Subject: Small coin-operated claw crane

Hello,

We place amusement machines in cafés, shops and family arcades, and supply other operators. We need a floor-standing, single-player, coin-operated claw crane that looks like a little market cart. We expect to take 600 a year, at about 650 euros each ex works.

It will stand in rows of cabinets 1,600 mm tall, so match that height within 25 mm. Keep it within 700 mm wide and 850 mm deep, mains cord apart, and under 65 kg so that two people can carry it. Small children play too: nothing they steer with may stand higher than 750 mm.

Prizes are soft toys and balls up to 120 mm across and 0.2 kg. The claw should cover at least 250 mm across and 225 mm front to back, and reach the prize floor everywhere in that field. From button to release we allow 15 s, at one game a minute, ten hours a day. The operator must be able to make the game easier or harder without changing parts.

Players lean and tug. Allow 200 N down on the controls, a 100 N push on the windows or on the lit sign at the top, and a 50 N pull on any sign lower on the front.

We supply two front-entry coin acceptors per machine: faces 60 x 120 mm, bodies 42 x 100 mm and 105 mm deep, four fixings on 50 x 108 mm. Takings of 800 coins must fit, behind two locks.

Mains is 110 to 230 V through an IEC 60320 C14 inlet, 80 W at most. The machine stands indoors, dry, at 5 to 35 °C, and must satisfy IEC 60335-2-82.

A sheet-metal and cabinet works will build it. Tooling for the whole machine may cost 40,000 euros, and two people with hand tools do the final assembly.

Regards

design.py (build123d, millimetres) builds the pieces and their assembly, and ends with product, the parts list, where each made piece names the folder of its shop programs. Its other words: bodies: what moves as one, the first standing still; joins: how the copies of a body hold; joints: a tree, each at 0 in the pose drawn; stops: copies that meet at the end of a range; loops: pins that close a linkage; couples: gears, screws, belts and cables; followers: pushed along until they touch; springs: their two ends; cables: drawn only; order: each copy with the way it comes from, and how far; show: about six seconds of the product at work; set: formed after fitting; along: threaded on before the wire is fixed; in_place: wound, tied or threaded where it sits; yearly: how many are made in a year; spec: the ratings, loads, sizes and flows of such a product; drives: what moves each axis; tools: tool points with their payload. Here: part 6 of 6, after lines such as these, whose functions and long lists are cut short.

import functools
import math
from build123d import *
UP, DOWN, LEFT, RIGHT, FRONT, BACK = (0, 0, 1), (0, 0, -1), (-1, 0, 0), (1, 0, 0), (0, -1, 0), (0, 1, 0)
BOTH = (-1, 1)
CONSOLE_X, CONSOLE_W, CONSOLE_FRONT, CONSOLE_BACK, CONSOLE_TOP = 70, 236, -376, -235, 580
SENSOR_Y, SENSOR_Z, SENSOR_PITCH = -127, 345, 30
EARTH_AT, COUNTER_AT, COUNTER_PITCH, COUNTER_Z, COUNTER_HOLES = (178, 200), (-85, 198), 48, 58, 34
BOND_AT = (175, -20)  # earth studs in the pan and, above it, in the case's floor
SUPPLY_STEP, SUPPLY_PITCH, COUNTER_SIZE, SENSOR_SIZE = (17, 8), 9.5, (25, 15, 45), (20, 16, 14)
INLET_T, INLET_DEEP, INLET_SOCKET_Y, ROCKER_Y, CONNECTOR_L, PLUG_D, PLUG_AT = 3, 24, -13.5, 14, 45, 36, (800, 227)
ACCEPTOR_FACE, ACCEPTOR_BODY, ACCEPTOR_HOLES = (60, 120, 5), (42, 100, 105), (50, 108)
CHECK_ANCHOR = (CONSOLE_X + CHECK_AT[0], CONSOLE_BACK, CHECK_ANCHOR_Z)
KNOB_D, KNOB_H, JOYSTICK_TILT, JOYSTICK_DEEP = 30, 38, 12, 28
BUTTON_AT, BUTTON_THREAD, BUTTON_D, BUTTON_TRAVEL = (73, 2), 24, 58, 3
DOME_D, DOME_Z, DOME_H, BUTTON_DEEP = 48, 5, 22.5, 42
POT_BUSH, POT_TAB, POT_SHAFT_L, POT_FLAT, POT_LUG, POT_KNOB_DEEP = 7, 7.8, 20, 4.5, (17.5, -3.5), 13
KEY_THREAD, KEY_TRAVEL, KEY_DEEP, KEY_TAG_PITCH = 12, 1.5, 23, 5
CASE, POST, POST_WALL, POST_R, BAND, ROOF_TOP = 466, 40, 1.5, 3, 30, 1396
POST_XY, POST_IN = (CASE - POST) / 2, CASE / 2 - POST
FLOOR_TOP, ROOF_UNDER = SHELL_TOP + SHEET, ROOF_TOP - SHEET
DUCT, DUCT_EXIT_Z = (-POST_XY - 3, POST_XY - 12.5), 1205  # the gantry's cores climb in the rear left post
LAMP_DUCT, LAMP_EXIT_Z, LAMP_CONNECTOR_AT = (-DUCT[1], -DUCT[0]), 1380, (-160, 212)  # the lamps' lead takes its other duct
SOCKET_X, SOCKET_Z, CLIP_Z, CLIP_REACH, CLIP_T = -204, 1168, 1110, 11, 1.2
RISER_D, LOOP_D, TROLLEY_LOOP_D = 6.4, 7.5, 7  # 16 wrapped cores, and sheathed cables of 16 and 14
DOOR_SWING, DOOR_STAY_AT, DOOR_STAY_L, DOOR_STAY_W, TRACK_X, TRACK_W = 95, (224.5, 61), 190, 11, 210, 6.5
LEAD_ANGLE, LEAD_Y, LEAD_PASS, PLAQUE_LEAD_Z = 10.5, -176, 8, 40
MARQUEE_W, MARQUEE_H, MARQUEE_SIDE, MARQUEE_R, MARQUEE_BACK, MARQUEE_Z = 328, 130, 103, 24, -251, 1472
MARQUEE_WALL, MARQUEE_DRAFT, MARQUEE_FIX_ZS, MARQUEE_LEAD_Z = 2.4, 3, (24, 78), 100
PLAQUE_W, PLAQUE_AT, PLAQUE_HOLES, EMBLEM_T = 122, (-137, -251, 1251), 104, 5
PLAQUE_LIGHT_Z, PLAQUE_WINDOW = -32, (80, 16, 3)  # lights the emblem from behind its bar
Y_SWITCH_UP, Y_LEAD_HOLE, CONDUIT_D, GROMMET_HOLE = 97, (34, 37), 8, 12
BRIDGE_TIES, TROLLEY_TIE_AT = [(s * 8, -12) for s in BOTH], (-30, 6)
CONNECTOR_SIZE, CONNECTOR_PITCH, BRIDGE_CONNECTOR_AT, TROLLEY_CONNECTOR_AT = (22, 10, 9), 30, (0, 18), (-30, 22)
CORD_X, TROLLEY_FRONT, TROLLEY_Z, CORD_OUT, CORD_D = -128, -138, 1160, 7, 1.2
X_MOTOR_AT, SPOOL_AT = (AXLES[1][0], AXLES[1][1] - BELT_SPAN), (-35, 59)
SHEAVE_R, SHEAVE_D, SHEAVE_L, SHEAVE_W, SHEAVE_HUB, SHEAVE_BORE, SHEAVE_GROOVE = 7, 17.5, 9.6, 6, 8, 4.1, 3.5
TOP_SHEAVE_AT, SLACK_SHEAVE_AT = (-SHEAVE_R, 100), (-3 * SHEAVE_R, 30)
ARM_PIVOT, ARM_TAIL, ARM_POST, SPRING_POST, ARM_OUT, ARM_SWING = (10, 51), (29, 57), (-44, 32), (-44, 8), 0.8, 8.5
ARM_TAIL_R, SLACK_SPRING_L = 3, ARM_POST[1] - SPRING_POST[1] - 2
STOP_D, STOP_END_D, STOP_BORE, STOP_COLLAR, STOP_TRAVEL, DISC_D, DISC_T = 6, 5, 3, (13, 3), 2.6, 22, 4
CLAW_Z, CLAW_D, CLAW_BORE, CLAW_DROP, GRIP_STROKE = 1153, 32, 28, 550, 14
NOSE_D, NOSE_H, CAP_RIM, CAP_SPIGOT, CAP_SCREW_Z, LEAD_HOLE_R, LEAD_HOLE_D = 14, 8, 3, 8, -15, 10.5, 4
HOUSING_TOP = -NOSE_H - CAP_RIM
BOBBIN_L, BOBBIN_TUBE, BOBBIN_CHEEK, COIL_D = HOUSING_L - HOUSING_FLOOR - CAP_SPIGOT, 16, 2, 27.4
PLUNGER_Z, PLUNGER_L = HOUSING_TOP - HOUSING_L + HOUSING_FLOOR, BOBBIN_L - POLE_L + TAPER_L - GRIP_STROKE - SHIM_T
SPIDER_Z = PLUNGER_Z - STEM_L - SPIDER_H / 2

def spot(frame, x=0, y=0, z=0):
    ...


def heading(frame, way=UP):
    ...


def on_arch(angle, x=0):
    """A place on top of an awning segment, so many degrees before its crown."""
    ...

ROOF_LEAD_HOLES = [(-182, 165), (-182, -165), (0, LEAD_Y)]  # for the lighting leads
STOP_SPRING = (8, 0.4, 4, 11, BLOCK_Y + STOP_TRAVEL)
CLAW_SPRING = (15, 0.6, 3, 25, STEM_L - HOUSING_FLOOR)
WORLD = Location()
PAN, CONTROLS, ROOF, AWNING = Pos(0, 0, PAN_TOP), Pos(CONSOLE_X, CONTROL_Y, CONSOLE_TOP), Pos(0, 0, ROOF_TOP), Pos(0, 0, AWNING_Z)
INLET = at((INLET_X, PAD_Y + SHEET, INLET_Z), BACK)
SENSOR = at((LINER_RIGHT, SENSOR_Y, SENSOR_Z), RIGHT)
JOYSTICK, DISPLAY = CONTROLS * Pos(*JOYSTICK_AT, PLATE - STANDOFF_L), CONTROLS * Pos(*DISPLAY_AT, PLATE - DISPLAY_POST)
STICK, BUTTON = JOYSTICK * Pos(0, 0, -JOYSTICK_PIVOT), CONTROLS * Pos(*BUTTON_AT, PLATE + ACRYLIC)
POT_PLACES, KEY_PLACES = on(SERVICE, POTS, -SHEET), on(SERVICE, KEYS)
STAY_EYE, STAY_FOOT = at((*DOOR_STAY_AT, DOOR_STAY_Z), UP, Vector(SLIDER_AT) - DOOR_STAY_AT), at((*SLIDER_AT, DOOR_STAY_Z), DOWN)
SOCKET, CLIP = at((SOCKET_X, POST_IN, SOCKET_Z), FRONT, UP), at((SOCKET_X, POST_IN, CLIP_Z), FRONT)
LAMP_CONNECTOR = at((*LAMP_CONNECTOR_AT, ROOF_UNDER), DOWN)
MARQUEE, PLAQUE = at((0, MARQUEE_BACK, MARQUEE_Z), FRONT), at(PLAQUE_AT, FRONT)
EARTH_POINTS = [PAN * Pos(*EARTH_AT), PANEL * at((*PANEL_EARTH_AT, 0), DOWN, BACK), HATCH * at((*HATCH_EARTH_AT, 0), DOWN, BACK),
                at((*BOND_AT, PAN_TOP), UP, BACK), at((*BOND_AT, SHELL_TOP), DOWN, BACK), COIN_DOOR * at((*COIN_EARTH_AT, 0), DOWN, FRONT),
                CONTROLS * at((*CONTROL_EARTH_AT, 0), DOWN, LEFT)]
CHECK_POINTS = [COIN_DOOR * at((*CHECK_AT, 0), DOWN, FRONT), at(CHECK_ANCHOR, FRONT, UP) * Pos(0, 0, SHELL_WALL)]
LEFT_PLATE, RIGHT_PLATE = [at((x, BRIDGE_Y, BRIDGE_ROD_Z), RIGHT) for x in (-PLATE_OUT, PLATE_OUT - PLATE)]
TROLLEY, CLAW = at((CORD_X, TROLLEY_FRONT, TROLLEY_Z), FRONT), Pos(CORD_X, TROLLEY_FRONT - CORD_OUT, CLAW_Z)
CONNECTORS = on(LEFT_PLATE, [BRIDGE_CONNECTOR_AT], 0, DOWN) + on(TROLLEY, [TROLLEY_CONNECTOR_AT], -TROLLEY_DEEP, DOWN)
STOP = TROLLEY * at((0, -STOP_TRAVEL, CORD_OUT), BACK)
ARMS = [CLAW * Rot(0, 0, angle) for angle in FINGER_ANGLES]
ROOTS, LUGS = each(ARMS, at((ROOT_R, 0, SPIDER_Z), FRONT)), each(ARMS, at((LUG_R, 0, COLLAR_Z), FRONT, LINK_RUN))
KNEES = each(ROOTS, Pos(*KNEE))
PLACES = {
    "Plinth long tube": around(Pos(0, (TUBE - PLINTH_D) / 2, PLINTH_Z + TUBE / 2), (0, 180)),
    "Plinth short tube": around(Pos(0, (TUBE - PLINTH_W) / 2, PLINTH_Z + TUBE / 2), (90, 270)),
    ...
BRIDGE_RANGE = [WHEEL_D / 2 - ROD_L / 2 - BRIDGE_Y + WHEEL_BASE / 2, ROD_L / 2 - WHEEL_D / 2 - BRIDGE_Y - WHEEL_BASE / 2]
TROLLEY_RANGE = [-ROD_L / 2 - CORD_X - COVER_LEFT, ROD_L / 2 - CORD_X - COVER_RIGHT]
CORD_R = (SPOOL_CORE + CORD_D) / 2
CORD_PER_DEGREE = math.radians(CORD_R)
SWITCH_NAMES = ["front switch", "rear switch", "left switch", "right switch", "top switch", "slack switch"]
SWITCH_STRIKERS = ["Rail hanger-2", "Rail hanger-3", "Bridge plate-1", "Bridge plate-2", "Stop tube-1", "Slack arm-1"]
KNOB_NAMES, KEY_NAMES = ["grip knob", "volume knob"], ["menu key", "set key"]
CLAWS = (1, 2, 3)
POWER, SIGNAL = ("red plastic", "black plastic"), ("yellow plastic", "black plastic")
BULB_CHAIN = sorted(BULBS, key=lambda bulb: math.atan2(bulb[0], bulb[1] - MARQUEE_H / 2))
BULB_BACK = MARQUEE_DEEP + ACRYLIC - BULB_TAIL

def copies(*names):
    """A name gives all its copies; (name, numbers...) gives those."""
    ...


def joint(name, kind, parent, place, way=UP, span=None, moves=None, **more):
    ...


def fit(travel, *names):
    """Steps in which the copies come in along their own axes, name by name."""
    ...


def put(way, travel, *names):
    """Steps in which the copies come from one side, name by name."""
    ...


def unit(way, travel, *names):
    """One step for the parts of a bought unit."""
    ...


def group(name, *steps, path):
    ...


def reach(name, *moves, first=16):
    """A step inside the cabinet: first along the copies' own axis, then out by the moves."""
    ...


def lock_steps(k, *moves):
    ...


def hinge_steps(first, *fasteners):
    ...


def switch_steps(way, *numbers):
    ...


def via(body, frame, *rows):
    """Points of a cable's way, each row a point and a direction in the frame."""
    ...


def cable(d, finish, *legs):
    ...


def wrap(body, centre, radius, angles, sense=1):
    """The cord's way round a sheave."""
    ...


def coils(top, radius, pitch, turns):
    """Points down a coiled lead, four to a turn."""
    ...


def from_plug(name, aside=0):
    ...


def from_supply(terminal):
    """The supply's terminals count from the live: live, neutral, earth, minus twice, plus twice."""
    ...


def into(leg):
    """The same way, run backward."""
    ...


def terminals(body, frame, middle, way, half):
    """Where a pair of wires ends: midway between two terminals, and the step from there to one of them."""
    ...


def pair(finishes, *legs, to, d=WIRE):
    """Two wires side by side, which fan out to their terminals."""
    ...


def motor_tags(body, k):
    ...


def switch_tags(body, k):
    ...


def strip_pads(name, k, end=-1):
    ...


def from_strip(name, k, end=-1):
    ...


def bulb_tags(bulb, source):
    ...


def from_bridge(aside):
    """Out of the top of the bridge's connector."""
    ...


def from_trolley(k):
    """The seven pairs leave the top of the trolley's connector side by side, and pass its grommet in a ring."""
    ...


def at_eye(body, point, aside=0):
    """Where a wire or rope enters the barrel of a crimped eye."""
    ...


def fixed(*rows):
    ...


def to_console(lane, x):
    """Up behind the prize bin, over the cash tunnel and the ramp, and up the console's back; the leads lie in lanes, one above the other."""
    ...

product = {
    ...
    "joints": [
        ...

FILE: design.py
        # Joystick, button and keys come back by their own springs
        joint("joystick", "ball", "frame", STICK, UP, [-JOYSTICK_TILT, JOYSTICK_TILT], holds_by="hand"),
        joint("button", "slide", "frame", BUTTON, DOWN, [0, BUTTON_TRAVEL], holds_by="hand"),
        *[joint(name, "slide", "frame", place, DOWN, [0, KEY_TRAVEL], holds_by="hand") for name, place in zip(KEY_NAMES, KEY_PLACES)],
    ],
    "stops": [
        {"joint": "bridge", "at": BRIDGE_RANGE[0], "between": ["Drive wheel-1", "Rail hanger-2"]},
        {"joint": "bridge", "at": BRIDGE_RANGE[1], "between": ["Idler wheel-1", "Rail hanger-3"]},
        *[{"joint": "trolley", "at": end, "between": ["Trolley cover-1", plate]} for end, plate in zip(TROLLEY_RANGE, copies("Bridge plate"))],
        *[{"joint": "slack arm", "at": end, "between": ["Slack arm-1", "Arm stop screw-1"]} for end in (0, ARM_SWING)],
        {"joint": "top stop", "at": 0, "between": ["Stop tube-1", "Guide block-1"]},
        {"joint": "top stop", "at": STOP_TRAVEL, "between": ["Stop disc-1", "Trolley face plate-1"]},
        {"joint": "grip", "at": 0, "between": ["Plunger-1", "Bobbin-1"]},
        {"joint": "grip", "at": GRIP_STROKE, "between": ["Plunger shim-1", "Claw cap-1"]},
        {"joint": "side door", "at": DOOR_SWING, "between": ["Door stay slider-1", "Middle rail-1"]},
        {"joint": "cash box", "at": 0, "between": ["Cash box-1", "Coin ramp-1"]},
    ],
    "loops": [*[{"between": [f"link {k}", f"finger {k}"], "at": spot(KNEES[k - 1]), "axis": heading(KNEES[k - 1])} for k in CLAWS],
              {"between": ["frame", "door stay"], "type": "slot", "at": spot(STAY_FOOT), "axis": UP, "along": BACK}],
    "couples": [
        {"follows": "cross shaft", "drive": "bridge", "between": ["Tyre-1", "Fixed rod-1"], "friction": True},
        {"follows": "left idler", "drive": "bridge", "between": ["Idler wheel-1", "Fixed rod-1"], "friction": True},
        {"follows": "right idler", "drive": "bridge", "between": ["Idler wheel-2", "Fixed rod-2"], "friction": True},
        {"follows": "bridge motor", "drive": "cross shaft", "between": ["Motor pulley-1", "Drive wheel-1"], "belt": "Belt-1"},
        {"follows": "free axle", "drive": "trolley", "between": ["Tyre-3", "Bridge rod-1"], "friction": True},
        {"follows": "driven axle", "drive": "trolley", "between": ["Tyre-4", "Bridge rod-1"], "friction": True},
        {"follows": "trolley motor", "drive": "driven axle", "between": ["Motor pulley-2", "Drive wheel-6"], "belt": "Belt-2"},
        {"follows": "hoist", "drive": "spool", "ratio": CORD_PER_DEGREE, "drum": "Spool-1"},
    ],
    "followers": [
        {"joint": "top stop", "between": ["Stop disc-1", "Claw cap-1"], "toward": -1},
        *[{"joint": name, "between": [f"Switch lever-{k}", striker], "toward": -1} for k, (name, striker) in enumerate(zip(SWITCH_NAMES, SWITCH_STRIKERS), 1)],
    ],
    "springs": [
        {"copy": "Slack spring-1", "from": ["trolley", spot(PLACES["Slack spring"][0])], "to": ["slack arm", spot(PLACES["Slack spring"][0], z=SLACK_SPRING_L)]},
        {"copy": "Stop spring-1", "from": ["top stop", spot(STOP)], "to": ["trolley", spot(STOP, z=STOP_SPRING[-1])]},
        {"copy": "Claw spring-1", "from": ["plunger", spot(PLACES["Claw spring"][0])], "to": ["claw", spot(PLACES["Claw spring"][0], z=CLAW_SPRING[-1])]},
    ],
    # No motor has a brake: its self-locking worm holds the axis
    "drives": [
        {"joint": "bridge", "by": ["Motor-1", "Motor shaft-1"], "rated": 6, "peak": 8, "speed": 125, "brake": True},  # limited by the tyres' grip
        {"joint": "trolley", "by": ["Motor-2", "Motor shaft-2"], "rated": 4, "peak": 5, "speed": 125, "brake": True},
        {"joint": "spool", "by": ["Motor-3", "Motor shaft-3"], "rated": 0.18, "peak": 0.35, "speed": 600, "brake": True},
        {"joint": "grip", "by": ["Coil-1", "Plunger-1"], "rated": 12, "peak": 18, "speed": 70},  # 1.2 to 1.5 N at each tip at full grip, for the 8 s from picking up to the chute
    ],
    "tools": [{"on": "Spider-1", "at": spot(CLAW, z=SPIDER_Z - 35), "payload_kg": 0.2}],
    # Mains, 110 or 230 V, 0.8 A at most: cord, C14 inlet with fuse T2A and two-pole rocker, supply, all under the mains cover. Earth goes to its own stud,
    #   and on to the supply, the rear panel, the hatch, the case, the coin door and the control plate.
    # 24 V, 4.5 A from the supply, fused at 4 A on the board: three motors (0.25 A, stalled 0.65 A, each on a DRV8871 that limits at 0.4 A),
    #   the lamps (0.9 A) and the claw's coil (1 A, own fuse of 1.5 A, MOSFET with pulse width and diode). The coil takes 24 W for 3 s to pick up,
    #   and from 3 W up to the full 24 W to carry, as the grip knob sets; the payload needs full grip. It takes 3 to 5 W on average in steady play,
    #   and its thermal cut-out opens if it is left on.
    # 12 V, 0.4 A from an LM2596 step-down converter: two coin acceptors, two counters (one transistor each), the speaker's LM386 and the button's lamp.
    # 5 V, 0.2 A from an L7805: ATmega32A, display, prize sensor, and the inputs of six limit switches, joystick, button, tilt switch and service panel.
    # The gantry harness (16 cores of 0.25 mm2) serves the motors, the coil and the limit switches. The worm gears hold without brakes; the rocker cuts all drives.
    # The leads in the post are drawn through with their contacts crimped on, and pushed into the socket's housing afterwards. Both flexing loops plug in at each end.
    # Cable ties behind the grommets in the post and the trolley's face plate take the pull of the leads
    "cables": [
        cable(CORD_D, "red fabric", wrap("trolley", SPOOL_AT, CORD_R, (180, 219)), wrap("slack arm", SLACK_SHEAVE_AT, SHEAVE_R, (219, 270, 315, 360)),
              wrap("trolley", TOP_SHEAVE_AT, SHEAVE_R, (180, 135, 90, 45, 0), -1), via("trolley", STOP, ((0, 0, 0), DOWN)), via("claw", CLAW, ((0, 0, -NOSE_H), DOWN))),
        # Mains cord, live, neutral and earth
        cable(7, "black rubber", via("frame", INLET, ((0, INLET_SOCKET_Y, INLET_T + CONNECTOR_L), UP)),
              fixed(((155, 380, 70), DOWN), ((230, 335, 8), (1, -1, 0)), ((325, 205, 4), RIGHT), ((453, 241, 4), RIGHT), ((640, 223, 4), RIGHT), ((*PLUG_AT, PLUG_D / 2), RIGHT))),
        cable(2.4, "brown plastic", from_supply(0), into(via("frame", INLET, ((-4, ROCKER_Y, -INLET_DEEP), DOWN)))),
        cable(2.4, "blue plastic", from_supply(1), into(via("frame", INLET, ((4, ROCKER_Y, -INLET_DEEP), DOWN)))),
        cable(2.4, "green plastic", via("frame", INLET, ((0, INLET_SOCKET_Y + 2, -INLET_DEEP), DOWN)), fixed(((140, 218, 96), (0, -1, -1))),
              at_eye("frame", EARTH_POINTS[0], 1.2)),
        cable(2.4, "green plastic", from_supply(2), at_eye("frame", EARTH_POINTS[0], -1.2)),
        cable(2.4, "green plastic", from_supply(2), fixed(((125, 196, 82), LEFT), ((88, 196, 78), LEFT), ((-10, 232, 88), (-2, 1, 0)), ((-120, 255, 112), LEFT)), at_eye("frame", EARTH_POINTS[1])),
        cable(2.4, "green plastic", into(at_eye("frame", EARTH_POINTS[1])), fixed(((-155, 269, 155), FRONT), ((-143, 246, 155), RIGHT), ((-132, 269, 155), BACK)),
              at_eye("hatch", EARTH_POINTS[2])),
        cable(2.4, "green plastic", into(at_eye("frame", EARTH_POINTS[3], 1.2)), fixed(((BOND_AT[0] - 1.5, -60, 110), UP), ((BOND_AT[0] - 1.5, -60, 375), UP)), at_eye("frame", EARTH_POINTS[4], 1.2)),
        cable(2.4, "green plastic", into(at_eye("frame", EARTH_POINTS[3], -1.2)), fixed(((BOND_AT[0] + 3, -62, 110), UP), ((178, -120, 350), (0, -1, 1)), ((176, -200, 384), FRONT), ((176, -248, 430), UP),
                                                                                       ((178, -268, 552), UP)), at_eye("frame", EARTH_POINTS[6])),
        cable(2.4, "green plastic", into(at_eye("frame", EARTH_POINTS[4], -1.2)), fixed(((150, -110, 392), (-1, -2, 0)), ((98, -200, 392), FRONT), ((96, -254, 425), UP), ((92, -270, 500), FRONT),
                                                                                       ((80, -305, 440), FRONT), ((80, -355, 506), FRONT)), at_eye("coin door", EARTH_POINTS[5])),
        # The coin door's check rope
        cable(1.5, "stainless steel", into(at_eye("frame", CHECK_POINTS[1])), fixed(((CHECK_ANCHOR[0], -295, 435), FRONT), ((CHECK_ANCHOR[0], -358, 522), FRONT)), at_eye("coin door", CHECK_POINTS[0])),
        # 24 V to the board
        cable(2.4, "red plastic", from_supply(5), fixed(((105, 184, 80), LEFT), ((88, 184, 78), LEFT), ((-25, 172, 93), LEFT), ((-48, 163, 106), LEFT)), into(from_plug("power", -2))),
        cable(2.4, "black plastic", from_supply(4), fixed(((110, 189, 80), LEFT), ((88, 189, 78), LEFT), ((-25, 177, 93), LEFT), ((-44, 166, 102), (-1, -1, 0))), into(from_plug("power", 2))),
        # Gantry harness: up the post to its socket, and in two hanging loops to the bridge's connector and on to the trolley's
        cable(RISER_D, "white plastic", from_plug("gantry"), fixed(((-190, 185, 250), (-1, 1, 5)), ((*DUCT, 370), UP), ((DUCT[0], DUCT[1] + 1, DUCT_EXIT_Z - 14), UP), ((DUCT[0], POST_IN + 1, DUCT_EXIT_Z), (0, -3, 1)),
                                                                   ((DUCT[0], POST_IN - 14, DUCT_EXIT_Z + 2), FRONT),
                                                                   ((-210, 160, DUCT_EXIT_Z - 12), DOWN)), via("frame", SOCKET, ((5, 0, CONNECTOR_SIZE[2]), DOWN))),
        cable(LOOP_D, "white plastic", via("frame", SOCKET, ((-6, 0, CONNECTOR_SIZE[2]), (-1, 0, 1))),
              via("frame", CLIP, ((-CLIP_REACH, 8, LOOP_D / 2 + CLIP_T), FRONT), ((-CLIP_REACH, -6, LOOP_D / 2 + CLIP_T), FRONT)), fixed(((-212, 125, 1030), FRONT)),
              via("bridge", WORLD, ((-207, -40, 1070), (0, -1, 1)), ((-197, -106, 1190), UP)), via("bridge", PLACES["Bridge tie"][1], ((0, 12, LOOP_D / 2), FRONT), ((0, 0, LOOP_D / 2), FRONT)),
              via("bridge", CONNECTORS[0], ((BRIDGE_TIES[1][0], CONNECTOR_SIZE[1] / 2, LOOP_D / 2), FRONT))),
        cable(TROLLEY_LOOP_D, "white plastic", via("bridge", CONNECTORS[0], ((BRIDGE_TIES[0][0], CONNECTOR_SIZE[1] / 2, LOOP_D / 2), BACK)),
              via("bridge", PLACES["Bridge tie"][0], ((0, 0, LOOP_D / 2), BACK), ((0, 12, LOOP_D / 2), BACK)),
              via("bridge", WORLD, ((-203, -145, 1160), (0, -1, -3)), ((-205, -165, 1070), DOWN), ((-205, -120, 1025), BACK)), via("trolley", WORLD, ((-190, -82, 1070), (1, 0, 3))),
              via("trolley", PLACES["Trolley tie"][0], ((0, 8, TROLLEY_LOOP_D / 2 + 0.1), FRONT), ((0, 0, TROLLEY_LOOP_D / 2 + 0.1), FRONT)),
              via("trolley", CONNECTORS[1], ((0, CONNECTOR_SIZE[1] / 2, TROLLEY_LOOP_D / 2 + 0.1), FRONT))),
        # On the bridge
        *pair(POWER, from_bridge(8), via("bridge", LEFT_PLATE, ((22, 33, -8), RIGHT), ((*Y_LEAD_HOLE, 1), UP), ((32, 47, 14), (-1, 2, 0)), ((18, 58, 18), (-2, 1, 0)),
                                         ((-45, 78, 15), LEFT), ((-57, 93, 14.5), BACK)), to=motor_tags("bridge", 0)),
        *pair(SIGNAL, from_bridge(-6), via("bridge", LEFT_PLATE, ((-20, 42, -1.8), BACK), ((-22, 60, -1.8), BACK), ((-26, 85, -1.8), BACK)), to=switch_tags("bridge", 0)),
        *pair(SIGNAL, from_bridge(2), via("bridge", LEFT_PLATE, ((22, 42, -1.8), BACK), ((30, 74, -1.8), (1, 3, 0)), ((39.5, 91, -1.8), BACK)), to=switch_tags("bridge", 1)),
        # Inside the trolley
        *pair(POWER, from_trolley(5), via("trolley", TROLLEY, ((-44, 39, -23), LEFT), ((-52, 30, -20.5), FRONT)), to=motor_tags("trolley", 1)),
        *pair(POWER, from_trolley(0), via("trolley", TROLLEY, ((-25, 39.5, -25), RIGHT), ((20, 42, -25), RIGHT), ((37, 50, -19), BACK)), to=motor_tags("trolley", 2)),
        *pair(SIGNAL, from_trolley(2), via("trolley", TROLLEY, ((-30, 55, -30.5), BACK), ((-25, 74, -30.5), BACK)), to=switch_tags("trolley", 2)),
        *pair(SIGNAL, from_trolley(1), via("trolley", TROLLEY, ((-10, 52, -30.5), RIGHT), ((8, 74, -30.5), BACK)), to=switch_tags("trolley", 3)),
        *pair(SIGNAL, from_trolley(3), via("trolley", TROLLEY, ((-25, 38, -6), RIGHT), ((10, 28, -5.5), (1, -1, 0)), ((25, 15.5, -1), UP), ((26, 34, 9), BACK),
                                           ((20, 47, 12), LEFT), ((14.6, 48, 5), (0, -1, -2))), to=switch_tags("trolley", 4)),
        *pair(SIGNAL, from_trolley(4), via("trolley", TROLLEY, ((-25, 40, -6), RIGHT), ((12, 30, -5.5), (1, -1, 0)), ((28.5, 16, -1), UP), ((28, 34, 10), BACK), ((35, 62, 8), BACK),
                                           ((35, 77, 4), BACK), ((27, 83.5, 3.2), LEFT)), to=switch_tags("trolley", 5)),
        # Coiled twin lead to the claw, 900 long when stretched, for a drop of 550
        *pair(("white plastic",) * 2, from_trolley(6), via("trolley", TROLLEY, ((-25, 37, -6), RIGHT), ((10, 22, -5.5), (1, -1, 0)), ((27, 12, -1), UP), ((29, 2, 12), FRONT)),
              via("trolley", WORLD, *coils((-92, -158, 1140), 6, 4, 24)), via("claw", CLAW, ((20, -36, -50), BACK), ((0, -24, 4), BACK), ((0, -LEAD_HOLE_R, HOUSING_TOP + 5), DOWN)),
              to=terminals("claw", CLAW, (0, -LEAD_HOLE_R, PLUNGER_Z + BOBBIN_L - BOBBIN_CHEEK), DOWN, (0.7, 0, 0)), d=1.4),
        # Lamps. The marquee's and the plaque's leads part at in-line plugs
        *pair(POWER, from_plug("lamps", -5), fixed(((-150, 146, 108), LEFT), ((-200, 130, 102), LEFT), ((-219, 128, 82), (0, -1, -1))), to=strip_pads("Base light", 0, 1)),
        *pair(POWER, from_plug("lamps"), fixed(((-118, 140, 110), (1, -1, 0)), ((-42, 40, 104), FRONT), ((-38, -170, 84), FRONT)), to=strip_pads("Base light", 2)),
        *pair(POWER, from_strip("Base light", 2, 1), fixed(((216, -200, 77), BACK), ((205, -160, 77), BACK), ((210, -127, 77), (1, 1, 0))), to=strip_pads("Base light", 1)),
        *pair(POWER, from_plug("lamps", 5), fixed(((-145, 172, 115), (-1, 1, 1)), ((-186, 205, 250), (-1, 1, 5)), ((*LAMP_DUCT, 370), UP), ((*LAMP_DUCT, LAMP_EXIT_Z - 8), UP),
                                                  ((3 - POST_IN, LAMP_DUCT[1], LAMP_EXIT_Z), RIGHT), ((-175, 214, LAMP_EXIT_Z - 3), RIGHT)),
              to=terminals("frame", LAMP_CONNECTOR, (-5, 0, CONNECTOR_SIZE[2]), DOWN, (0, 2, 0))),
        *pair(POWER, via("frame", LAMP_CONNECTOR, ((0, CONNECTOR_SIZE[1] / 2, 5), BACK)), fixed(((-168, 175, ROOF_UNDER - 3), FRONT), ((-176, 156, ROOF_UNDER - 2), FRONT)), to=strip_pads("Ceiling light", 1)),
        *pair(POWER, from_strip("Awning light", 1), fixed(((-182, 185, ROOF_TOP + 2.5), FRONT), ((*ROOF_LEAD_HOLES[0], ROOF_TOP - 1), (0, -1, -2)), ((-180, 154, ROOF_UNDER - 5), (1, -1, 0))),
              to=strip_pads("Ceiling light", 1)),
        *pair(POWER, from_strip("Ceiling light", 1), fixed(((-180, 135, ROOF_UNDER - 2), FRONT), ((-180, -135, ROOF_UNDER - 2), FRONT)), to=strip_pads("Ceiling light", 0)),
        *pair(POWER, from_strip("Ceiling light", 0), fixed(((-180, -154, ROOF_UNDER - 5), (-1, -1, 0)), ((*ROOF_LEAD_HOLES[1], ROOF_TOP - 1), (0, -1, 2)), ((-182, -185, ROOF_TOP + 2.5), FRONT)),
              to=strip_pads("Awning light", 0)),
        *pair(POWER, from_strip("Awning light", 0), fixed(((-181, -213, ROOF_TOP + 2.5), FRONT), ((-180, -230, ROOF_TOP + 2.5), FRONT), ((-180, -241, 1385), DOWN), ((PLAQUE_AT[0], -241, 1305), DOWN)),
              via("frame", PLAQUE, ((0, PLAQUE_LEAD_Z, 0), UP), ((-20, 20, 10), (-1, -1, 0)), ((-57, PLAQUE_LIGHT_Z + 12, 4), FRONT)), to=strip_pads("Plaque light", 0)),
        *pair(POWER, from_strip("Ceiling light", 0, 1), fixed(((178, -160, ROOF_UNDER - 2), FRONT), ((160, LEAD_Y, ROOF_UNDER - 3), LEFT), ((20, LEAD_Y, ROOF_UNDER - 8), LEFT), ((0, LEAD_Y, ROOF_TOP), UP)),
              via("frame", AWNING * on_arch(LEAD_ANGLE), ((0, 0, 0), UP)), via("frame", MARQUEE, ((0, MARQUEE_LEAD_Z, 0), UP)), to=bulb_tags(BULB_CHAIN[0], (0, MARQUEE_LEAD_Z))),
        *[wire for a, b in zip(BULB_CHAIN, BULB_CHAIN[1:]) for wire in
          pair(POWER, via("frame", MARQUEE, ((*a, BULB_BACK), DOWN), (((a[0] + b[0]) / 2, (a[1] + b[1]) / 2, BULB_BACK - 12), Vector(b) - a)), to=bulb_tags(b, a))],
        # Counters, speaker, prize sensor and console
        *[wire for s, counter in zip(BOTH, PLACES["Counter"]) for wire in
          pair(POWER, from_plug("counters", 2.5 * s), fixed(((COUNTER_AT[0] + s * 16 - 6, 146, 108), (s, -2, 1)), ((COUNTER_AT[0] + s * COUNTER_PITCH / 2, 136, 122), UP)),
               to=terminals("frame", counter, (0, 0, COUNTER_SIZE[2]), DOWN, (4, 0, 0)))],
        *pair(SIGNAL, from_plug("speaker"), fixed(((-42, 58, 99), (1, -1, 0)), ((-25, 8, 88), (2, -1, 0)), ((85, -5, 88), RIGHT), ((105, -90, 88), FRONT)),
              to=terminals("frame", PLACES["Speaker"][0], (-21, 0, 16), RIGHT, (0, 4, 0))),
        cable(4, "grey plastic", from_plug("sensor"), fixed(((-70, 56, 272), (1, 0, 1)), ((-22, -10, 330), FRONT), ((-14, -108, SENSOR_Z), FRONT)), via("frame", SENSOR, ((0, 0, SENSOR_SIZE[2]), DOWN))),
        cable(4, "grey plastic", from_plug("controls", -3), to_console(0, -28), fixed(((-25, -252, 520), UP)), via("frame", JOYSTICK, ((0, 10, -JOYSTICK_DEEP), UP))),
        cable(4, "grey plastic", from_plug("controls", 3), to_console(6, 162), fixed(((160, -250, 520), UP)), via("frame", BUTTON, ((0, 9, 6 - BUTTON_DEEP), FRONT))),
        cable(4, "grey plastic", from_plug("display"), to_console(1, 24), fixed(((26, -250, 530), UP), ((27, -272, 562), FRONT)), via("frame", DISPLAY, ((-33.7, 7.8, -6), RIGHT))),
        *[cable(4, "grey plastic", from_plug("coins", 2 * s), to_console(3.5 + s / 2, CONSOLE_X + 16 * s), fixed(((CONSOLE_X + 16 * s, -270, 502), FRONT)),
                via("coin door", acceptor, ((-s * 33, -20, -85), FRONT), ((-s * ACCEPTOR_BODY[0] / 2, -35, -75), (s, 0, 0)))) for s, acceptor in zip(BOTH, PLACES["Coin acceptor"])],
        # Service panel: three cores to each potentiometer and two to each key
        *[cable(2.5, "grey plastic", from_plug("service", 7 * s), to_console(3.5 + 1.5 * s, spot(pot)[0]), via("frame", pot, ((0, -POT_LUG[0], POT_LUG[1]), BACK))) for s, pot in zip(BOTH, POT_PLACES)],
        *[wire for s, key in zip(BOTH, KEY_PLACES) for wire in
          pair(SIGNAL, from_plug("service", 1.5 * s), to_console(7.5 + s / 2, spot(key)[0] - s * 2), via("frame", key, ((0, -25, -KEY_DEEP - 3), BACK)),
               to=terminals("frame", key, (0, -1, 1 - KEY_DEEP), BACK, (KEY_TAG_PITCH / 2, 0, 0)))],
    ],
    "order": [
        {"put": ["Plinth long tube-1"]},
        *put(UP, 50, "Plinth short tube", ("Plinth long tube", 2), "Floor pan", "Leg", "Top bar"),
        *put(DOWN, 20, "Foot arm", "Foot boss", "Foot", "Board standoff", ("Earth stud", 1, 4)),
        *fit(40, "Power supply", "Supply washer", "Supply screw", "Speaker", "Speaker screw", ("Earth tag", 1, 4), ("Earth nut", 1, 4), ("Base light", 3)),
        *[reach(("Base light", k), (s * 60, 0, 0)) for k, s in enumerate(BOTH, 1)],
        *group("shell", {"put": ["Base shell-1"]}, *fit(25, "Hub nut", "Panel nut", "Control nut"), path=[(0, 0, 420)]),
        *fit(50, "Cart wheel", "Hub washer", "Hub screw"),
        *group("prize way", {"put": ["Prize liner-1"]}, *put(LEFT, 30, "Liner side"), *put(FRONT, 40, "Lintel", "Prize flap"), *hinge_steps(1, "Fixed leaf screw", "Fixed leaf nut", "Flap screw", "Flap nut"),
               *fit(8, "Prize sensor", "Sensor screw"), path=[(0, 6, 0), (20, 0, 0), (0, 0, 7), (0, 85, 0), (0, 0, 350)]),
        *fit(10, "Liner screw"),
        {"put": ["Main board-1"], "path": [(0, 0, 20), (15, 0, 0), (0, 0, 350)]},
        *fit(10, "Board screw"),
        *group("counters", {"put": ["Counter bracket-1"]}, *fit(10, "Counter", "Counter screw"), path=[(0, 0, 60), (0, -20, 0), (0, 0, 300)]),
        *fit(10, "Bracket screw"),
        *group("door hinge", {"put": ["Door yoke-1"]}, *put(UP, 70, "Door neck"), *fit(65, "Neck pin", "Neck pin nut"), path=[(0, 45, 0), (0, 0, 220)]),
        *fit(12, "Yoke screw", "Check screw"),
        *fit(150, ("Check rope eye", 2), ("Check nut", 2)),
        *group("ramp", {"put": ["Coin ramp-1"]}, *put(FRONT, 40, "Ramp leg"), path=[(0, 145, 0), (0, 0, 350)]),
        *fit(10, "Ramp screw"),
        *group("cash tunnel", {"put": ["Cash shelf-1"]}, *put(UP, 20, "Cash box"), *lock_steps(4, (0, 0, 60)), *put(UP, 130, "Cash cover"), *fit(10, "Cash cover rivet"),
               path=[(0, 12, 0), (0, 0, 160), (0, -62, 0), (0, 0, 250)]),
        *fit(10, "Shelf screw"),
        *group("rear panel", {"put": ["Rear panel-1"]}, *fit(10, "Rear hatch"), *hinge_steps(3, "Hatch rivet"), *put(BACK, 15, ("Earth stud", 2, 3)),
               *fit(15, ("Earth tag", 2, 3), ("Earth nut", 2, 3)), unit(BACK, 35, "Mains inlet", "Mains rocker"), *fit(10, "Inlet screw", "Inlet nut"), path=[(0, 50, 0)]),
        *fit(20, "Panel screw"),
        *lock_steps(2, (0, 0, 70), (0, -115, 0), (0, 0, 250)),
        {"put": ["Mains cover-1"], "path": [(0, -20, 0), (0, 0, 40), (0, -70, 0), (0, 0, 135), (-25, 0, 0), (0, 0, 200)]},
        *fit(10, "Mains cover screw"),
        *group("coin door", {"put": ["Coin door-1"]}, *put(FRONT, 15, "Neck stud", "Check stud", ("Earth stud", 6)), *fit(15, ("Earth tag", 6), ("Earth nut", 6), ("Check rope eye", 1), ("Check nut", 1)),
               *fit(120, "Coin face", "Coin face screw", "Coin acceptor", "Acceptor screw", "Acceptor nut"), path=[(0, -120, 0)]),
        *lock_steps(1, (0, 50, 0), (0, 0, 90)),
        *fit(150, "Neck nut"),
        {"group": "service panel", "steps": [{"put": ["Service bracket-1"]}, unit(BACK, 25, "Potentiometer", "Potentiometer shaft"), unit(FRONT, 30, "Service key body", "Service key button"),
                                             *fit(25, "Potentiometer nut", "Service knob", "Service key nut")]},

        *group("controls", {"put": ["Control plate-1"]}, *put(UP, 15, "Joystick standoff", "Display standoff", "Service stud", ("Earth stud", 7), "Control face", "Display window", "Joystick bezel"),
               unit(DOWN, 80, "Joystick base", "Joystick lever"), *put(DOWN, 15, "Display"), unit(UP, 55, "Button body", "Button dome"),
               *fit(45, "Joystick screw", "Joystick knob", "Display screw", "Button nut", ("Earth tag", 7), ("Earth nut", 7)), {"put": ["@service panel"], "from": DOWN, "travel": 30},
               reach("Service nut", (0, 30, 0)), path=[(0, 0, 75)]),
        *fit(25, "Control screw", "Case sleeve"),
        *group("case", {"put": ["Floor tray-1"]}, *put(DOWN, 20, "Corner plate"), *put(UP, 15, ("Earth stud", 5)),
               *fit(40, ("Earth tag", 5), ("Earth nut", 5), "Duct grommet", "Rear right post", "Rear left post", "Front left post", "Front right post",
                    "Lower post screw", ("Lead grommet", 1, 2)), path=[(0, 0, 15), (0, 3, 0), (0, 0, 300)]),
        *fit(20, "Case bolt"),
        *put(UP, 1000, "Tall gasket", "Short gasket", "Sill gasket", "Glass pane", "Mirror", "Low pane"),
        *group("deck", {"put": ["Deck-1"]}, *put((-0.7071, -0.7071, 0), 30, "Lower guard"), *fit(12, "Guard screw"), *put(UP, 70, "Upper guard"), *fit(15, "Guard bolt", "Guard nut"),
               path=[(0, 0, 1000)]),
        *[reach(name, (0, 0, 320)) for name in ("Post socket", ("Socket screw", 1, 2))],
        *[reach(name, (40, 0, 0), (0, 0, 320)) for name in ("Harness clip", "Clip screw")],
        *group("middle rail", {"put": ["Middle rail-1"]}, *put(DOWN, 20, "Lower pivot stud"), path=[(0, 0, 650)]),
        reach(("Rail screw", 1, 2), (-40, 0, 0), (0, 0, 650)),
        reach(("Rail screw", 3, 4), (-40, 0, 0), (0, 0, 650)),
        *fit(16, "Lower pivot bush"),
        *put(BACK, 20, "Door keeper"),
        reach("Keeper screw", (0, 0, 350)),
        *group("side door", {"put": ["Side door-1"]}, *put(RIGHT, 15, "Pane stud"), *put(DOWN, 20, ("Door stay stud", 1)), reach("Door stay bush", (-40, 0, 0), first=20),
               *group("stay", {"put": ["Door stay-1"]}, *put(UP, 20, ("Door stay stud", 2)), *fit(15, "Door stay slider"), path=[(0, 0, 20), (-40, 0, 0)]),
               *[reach((name, 1), (-40, 0, 0)) for name in ("Door stay washer", "Door stay nut")], *fit(20, "Door pane", "Pane retainer", "Pane nut"), path=[(0, 0, 620)]),
        *[reach((name, 2), (-60, 0, 0), (0, 0, 650)) for name in ("Door stay washer", "Door stay nut")],
        *[reach(name, (-60, -20, 0), (0, 0, 650), first=10.5) for name in ("Pivot washer", "Lower pivot nut")],
        *lock_steps(3, (-60, 0, 0), (0, 0, 350)),
        {"group": "claw", "steps": [
            {"put": ["Claw housing-1"]},
            *put(DOWN, 12, "Stem bush"),
            *group("coil", {"put": ["Bobbin-1"]}, {"put": ["Coil-1"], "in_place": "wound"}, path=[(0, 0, 60)]),
            *fit(80, "Plunger", "Plunger shim"),
            *fit(25, "Claw cap", "Cap screw", "Claw grommet"),
            *put(DOWN, 70, "Claw collar", "Claw spring", "Spider", "Spider screw"),
            *fit(8, "Collar set screw"),
            *[step for k in CLAWS for step in group(f"finger {k}", {"put": copies(("Finger", k))}, *fit(6, ("Pivot bush", k, 3 + k)), path=[tuple(Vector(heading(ARMS[k - 1], RIGHT)) * 15)])],
            *fit(6, "Root rivet", ("Pivot bush", 7, 8, 9)),
            *[step for k in CLAWS for n, way in ((2 * k - 1, UP), (2 * k, DOWN)) for step in put(heading(LUGS[k - 1], way), 6, ("Link", n))],
            *fit(10, "Link rivet"),
        ]},
        {"group": "trolley", "steps": [
            {"put": ["Trolley face plate-1"]},
            *fit(8, ("Bush", 3, 4), ("Trolley grommet", 2), "Cover spacer", ("Cover screw", 1, 2), "Trolley spacer", ("Trolley screw", 1, 2, 3)),
            unit(BACK, 20, ("Motor", 3), ("Motor shaft", 3)),
            *fit(10, ("Motor screw", 5), "Arm stop screw"),
            *group("rear plate", {"put": ["Trolley rear plate-1"]}, *fit(8, ("Bush", 5, 6), ("Trolley grommet", 1)), unit(FRONT, 20, ("Motor", 2), ("Motor shaft", 2)),
                   *fit(10, ("Motor screw", 3, 4), ("Harness connector", 2), ("Connector screw", 3, 4)), *switch_steps(FRONT, 3, 4), path=[(0, 40, 0)]),
            *fit(10, ("Trolley screw", 4, 5, 6)),
            *fit(15, "Spool", "Spool set screw", ("Motor pulley", 2), ("Pulley set screw", 2)),
            *fit(75, "Trolley axle"),
            *fit(20, ("Drive wheel", 3, 4, 5, 6), ("Wheel set screw", 3, 4, 5, 6)),
            {"put": copies(("Belt", 2), ("Tyre", 3, 4, 5, 6)), "in_place": "wound"},  # belts and tyres are stretched on
            *switch_steps(FRONT, 5, 6),
            *put(FRONT, 20, ("Arm washer", 1), "Slack arm", ("Arm washer", 2), "Arm screw", "Cord sheave", "Sheave screw", "Post nut", "Long spring post", "Short spring post", "Slack spring"),
            *group("top stop", {"put": ["Guide block-1"]}, *put(UP, 30, "Stop tube"), *put(DOWN, 15, "Stop spring", "Stop disc"), path=[(0, -25, 0)]),
            *fit(25, "Block screw", ("Keeper peg", 3, 4), ("Peg screw", 3, 4)),
            *fit(70, "Trolley cover", ("Cover screw", 3, 4)),
            {"put": ["@claw"], "from": DOWN, "travel": 20},
        ]},
        {"group": "bridge", "steps": [
            {"put": ["Bridge plate-1"]},
            *fit(12, ("Bush", 1), "Bridge grommet", ("Harness connector", 1), ("Connector screw", 1, 2)),
            unit(RIGHT, 20, ("Motor", 1), ("Motor shaft", 1)),
            *fit(15, ("Motor screw", 1, 2), ("Motor pulley", 1), ("Pulley set screw", 1)),
            *switch_steps(LEFT, 1, 2),
            *fit(15, "Bridge rod", ("Bridge rod screw", 1, 2)),
            {"put": ["@trolley"], "from": RIGHT, "travel": 400},
            *put(RIGHT, 15, ("Bridge plate", 2), ("Bridge rod screw", 3, 4), ("Bush", 2)),
            *fit(420, "Cross shaft"),
            *fit(35, ("Drive wheel", 1, 2), ("Wheel set screw", 1, 2), "Idler wheel", "Idler screw", "Idler nut", ("Keeper peg", 1, 2), ("Peg screw", 1, 2), "Peg nut"),
            {"put": copies(("Belt", 1), ("Tyre", 1, 2)), "in_place": "wound"},
            {"put": copies("Bridge tie", "Trolley tie"), "in_place": "tied"},
            *fit(330, "Fixed rod"),
            *put(BACK, 15, ("Rail hanger", 3, 4)),
            *put(FRONT, 15, ("Rail hanger", 1, 2)),
            *fit(15, "Fixed rod screw"),
        ]},
        {"group": "plaque", "steps": [
            {"put": ["Plaque box-1"]},
            *put(BACK, 10, "Plaque strap"),
            *put(UP, 15, "Strap stud"),
            *fit(35, ("Lead grommet", 6), "Plaque buffer", "Buffer nut", "Plaque light", ("Sign spacer", 5, 6, 7, 8), ("Sign back screw", 5, 6, 7, 8)),
            *fit(15, "Plaque face", "Plaque emblem", ("Sign face screw", 5, 6, 7, 8)),
        ]},
        {"group": "roof", "steps": [
            {"put": ["Roof tray-1"]},
            *put(UP, 15, "Hanger stud"),
            *put(DOWN, 15, "Upper pivot pin"),
            *fit(45, ("Lead grommet", 3, 4, 5), "Ceiling light", "Awning light", "Lamp connector", ("Socket screw", 3, 4), "Upper pivot screw"),
            *put(FRONT, 10, ("Awning cleat", 1)),
            *put(BACK, 10, ("Awning cleat", 2)),
            {"put": ["@plaque"], "path": [(0, 0, 15), (0, -60, 0)]},
            *fit(15, "Cleat screw", "Strap nut"),
            {"put": ["@bridge"], "from": DOWN, "travel": 60},
            reach(("Hanger nut", 1, 2, 3, 4), (-60, 0, 0), first=30),
            reach(("Hanger nut", 5, 6, 7, 8), (60, 0, 0), first=45),
        ]},
        {"put": ["@roof"], "from": UP, "travel": 420},
        *fit(20, "Upper post screw"),
        {"group": "marquee", "steps": [{"put": ["Marquee box-1"]}, *fit(35, ("Sign spacer", 1, 2, 3, 4), ("Sign back screw", 1, 2, 3, 4))]},
        *group("awning", {"put": ["Middle stripe-1"]}, *fit(200, "Red stripe", "White stripe", "Awning gable", "Rivet nut"), *put(DOWN, 80, "Awning bearer"),
               *fit(20, "Stripe screw", "Marquee stay", "Stay screw"), {"put": ["@marquee"], "from": FRONT, "travel": 20}, *fit(15, "Stay bolt", "Stay nut"),
               *group("bulbs", {"put": ["Marquee face-1"]}, *fit(20, "Marquee bulb", "Bulb nut"), path=[(0, -30, 0)]), *fit(15, ("Sign face screw", 1, 2, 3, 4)), path=[(0, 0, 100)]),
        *fit(20, "Awning screw"),
        *fit(25, "Cord connector", "Mains plug"),
    ],
    "show": [
        {"light": True, "move": {"joystick.tilt": -10, "bridge": 190}, "seconds": 1},
        {"move": {"joystick.tilt": 0, "joystick.lean": 10, "trolley": 220}, "seconds": 1},
        {"move": {"joystick.lean": 0, "button": BUTTON_TRAVEL, "spool": 1950}, "seconds": 1.4},
        {"move": {"button": 0, "grip": GRIP_STROKE}, "seconds": 0.4},
        {"move": {"spool": 0}, "seconds": 1.4},
        {"move": {"trolley": 0, "bridge": 0}, "seconds": 1.2},
        {"move": {"grip": 0}, "seconds": 0.4},
        {"move": {"prize flap": 60}, "seconds": 0.6},
    ],
    "spec": {
        "grams": 52000,
        "size": [None, None, 1600],
        "volts": 230,
        "watts": 80,
        "loads": [{"on": "Marquee box-1", "newtons": 100, "way": BACK, "at": spot(MARQUEE, y=MARQUEE_SIDE)},
                  {"on": "Plaque box-1", "newtons": 50, "way": FRONT, "at": spot(PLAQUE)},
                  {"on": "Control plate-1", "newtons": 200, "way": DOWN, "at": spot(BUTTON, y=-20)}],
    },
}
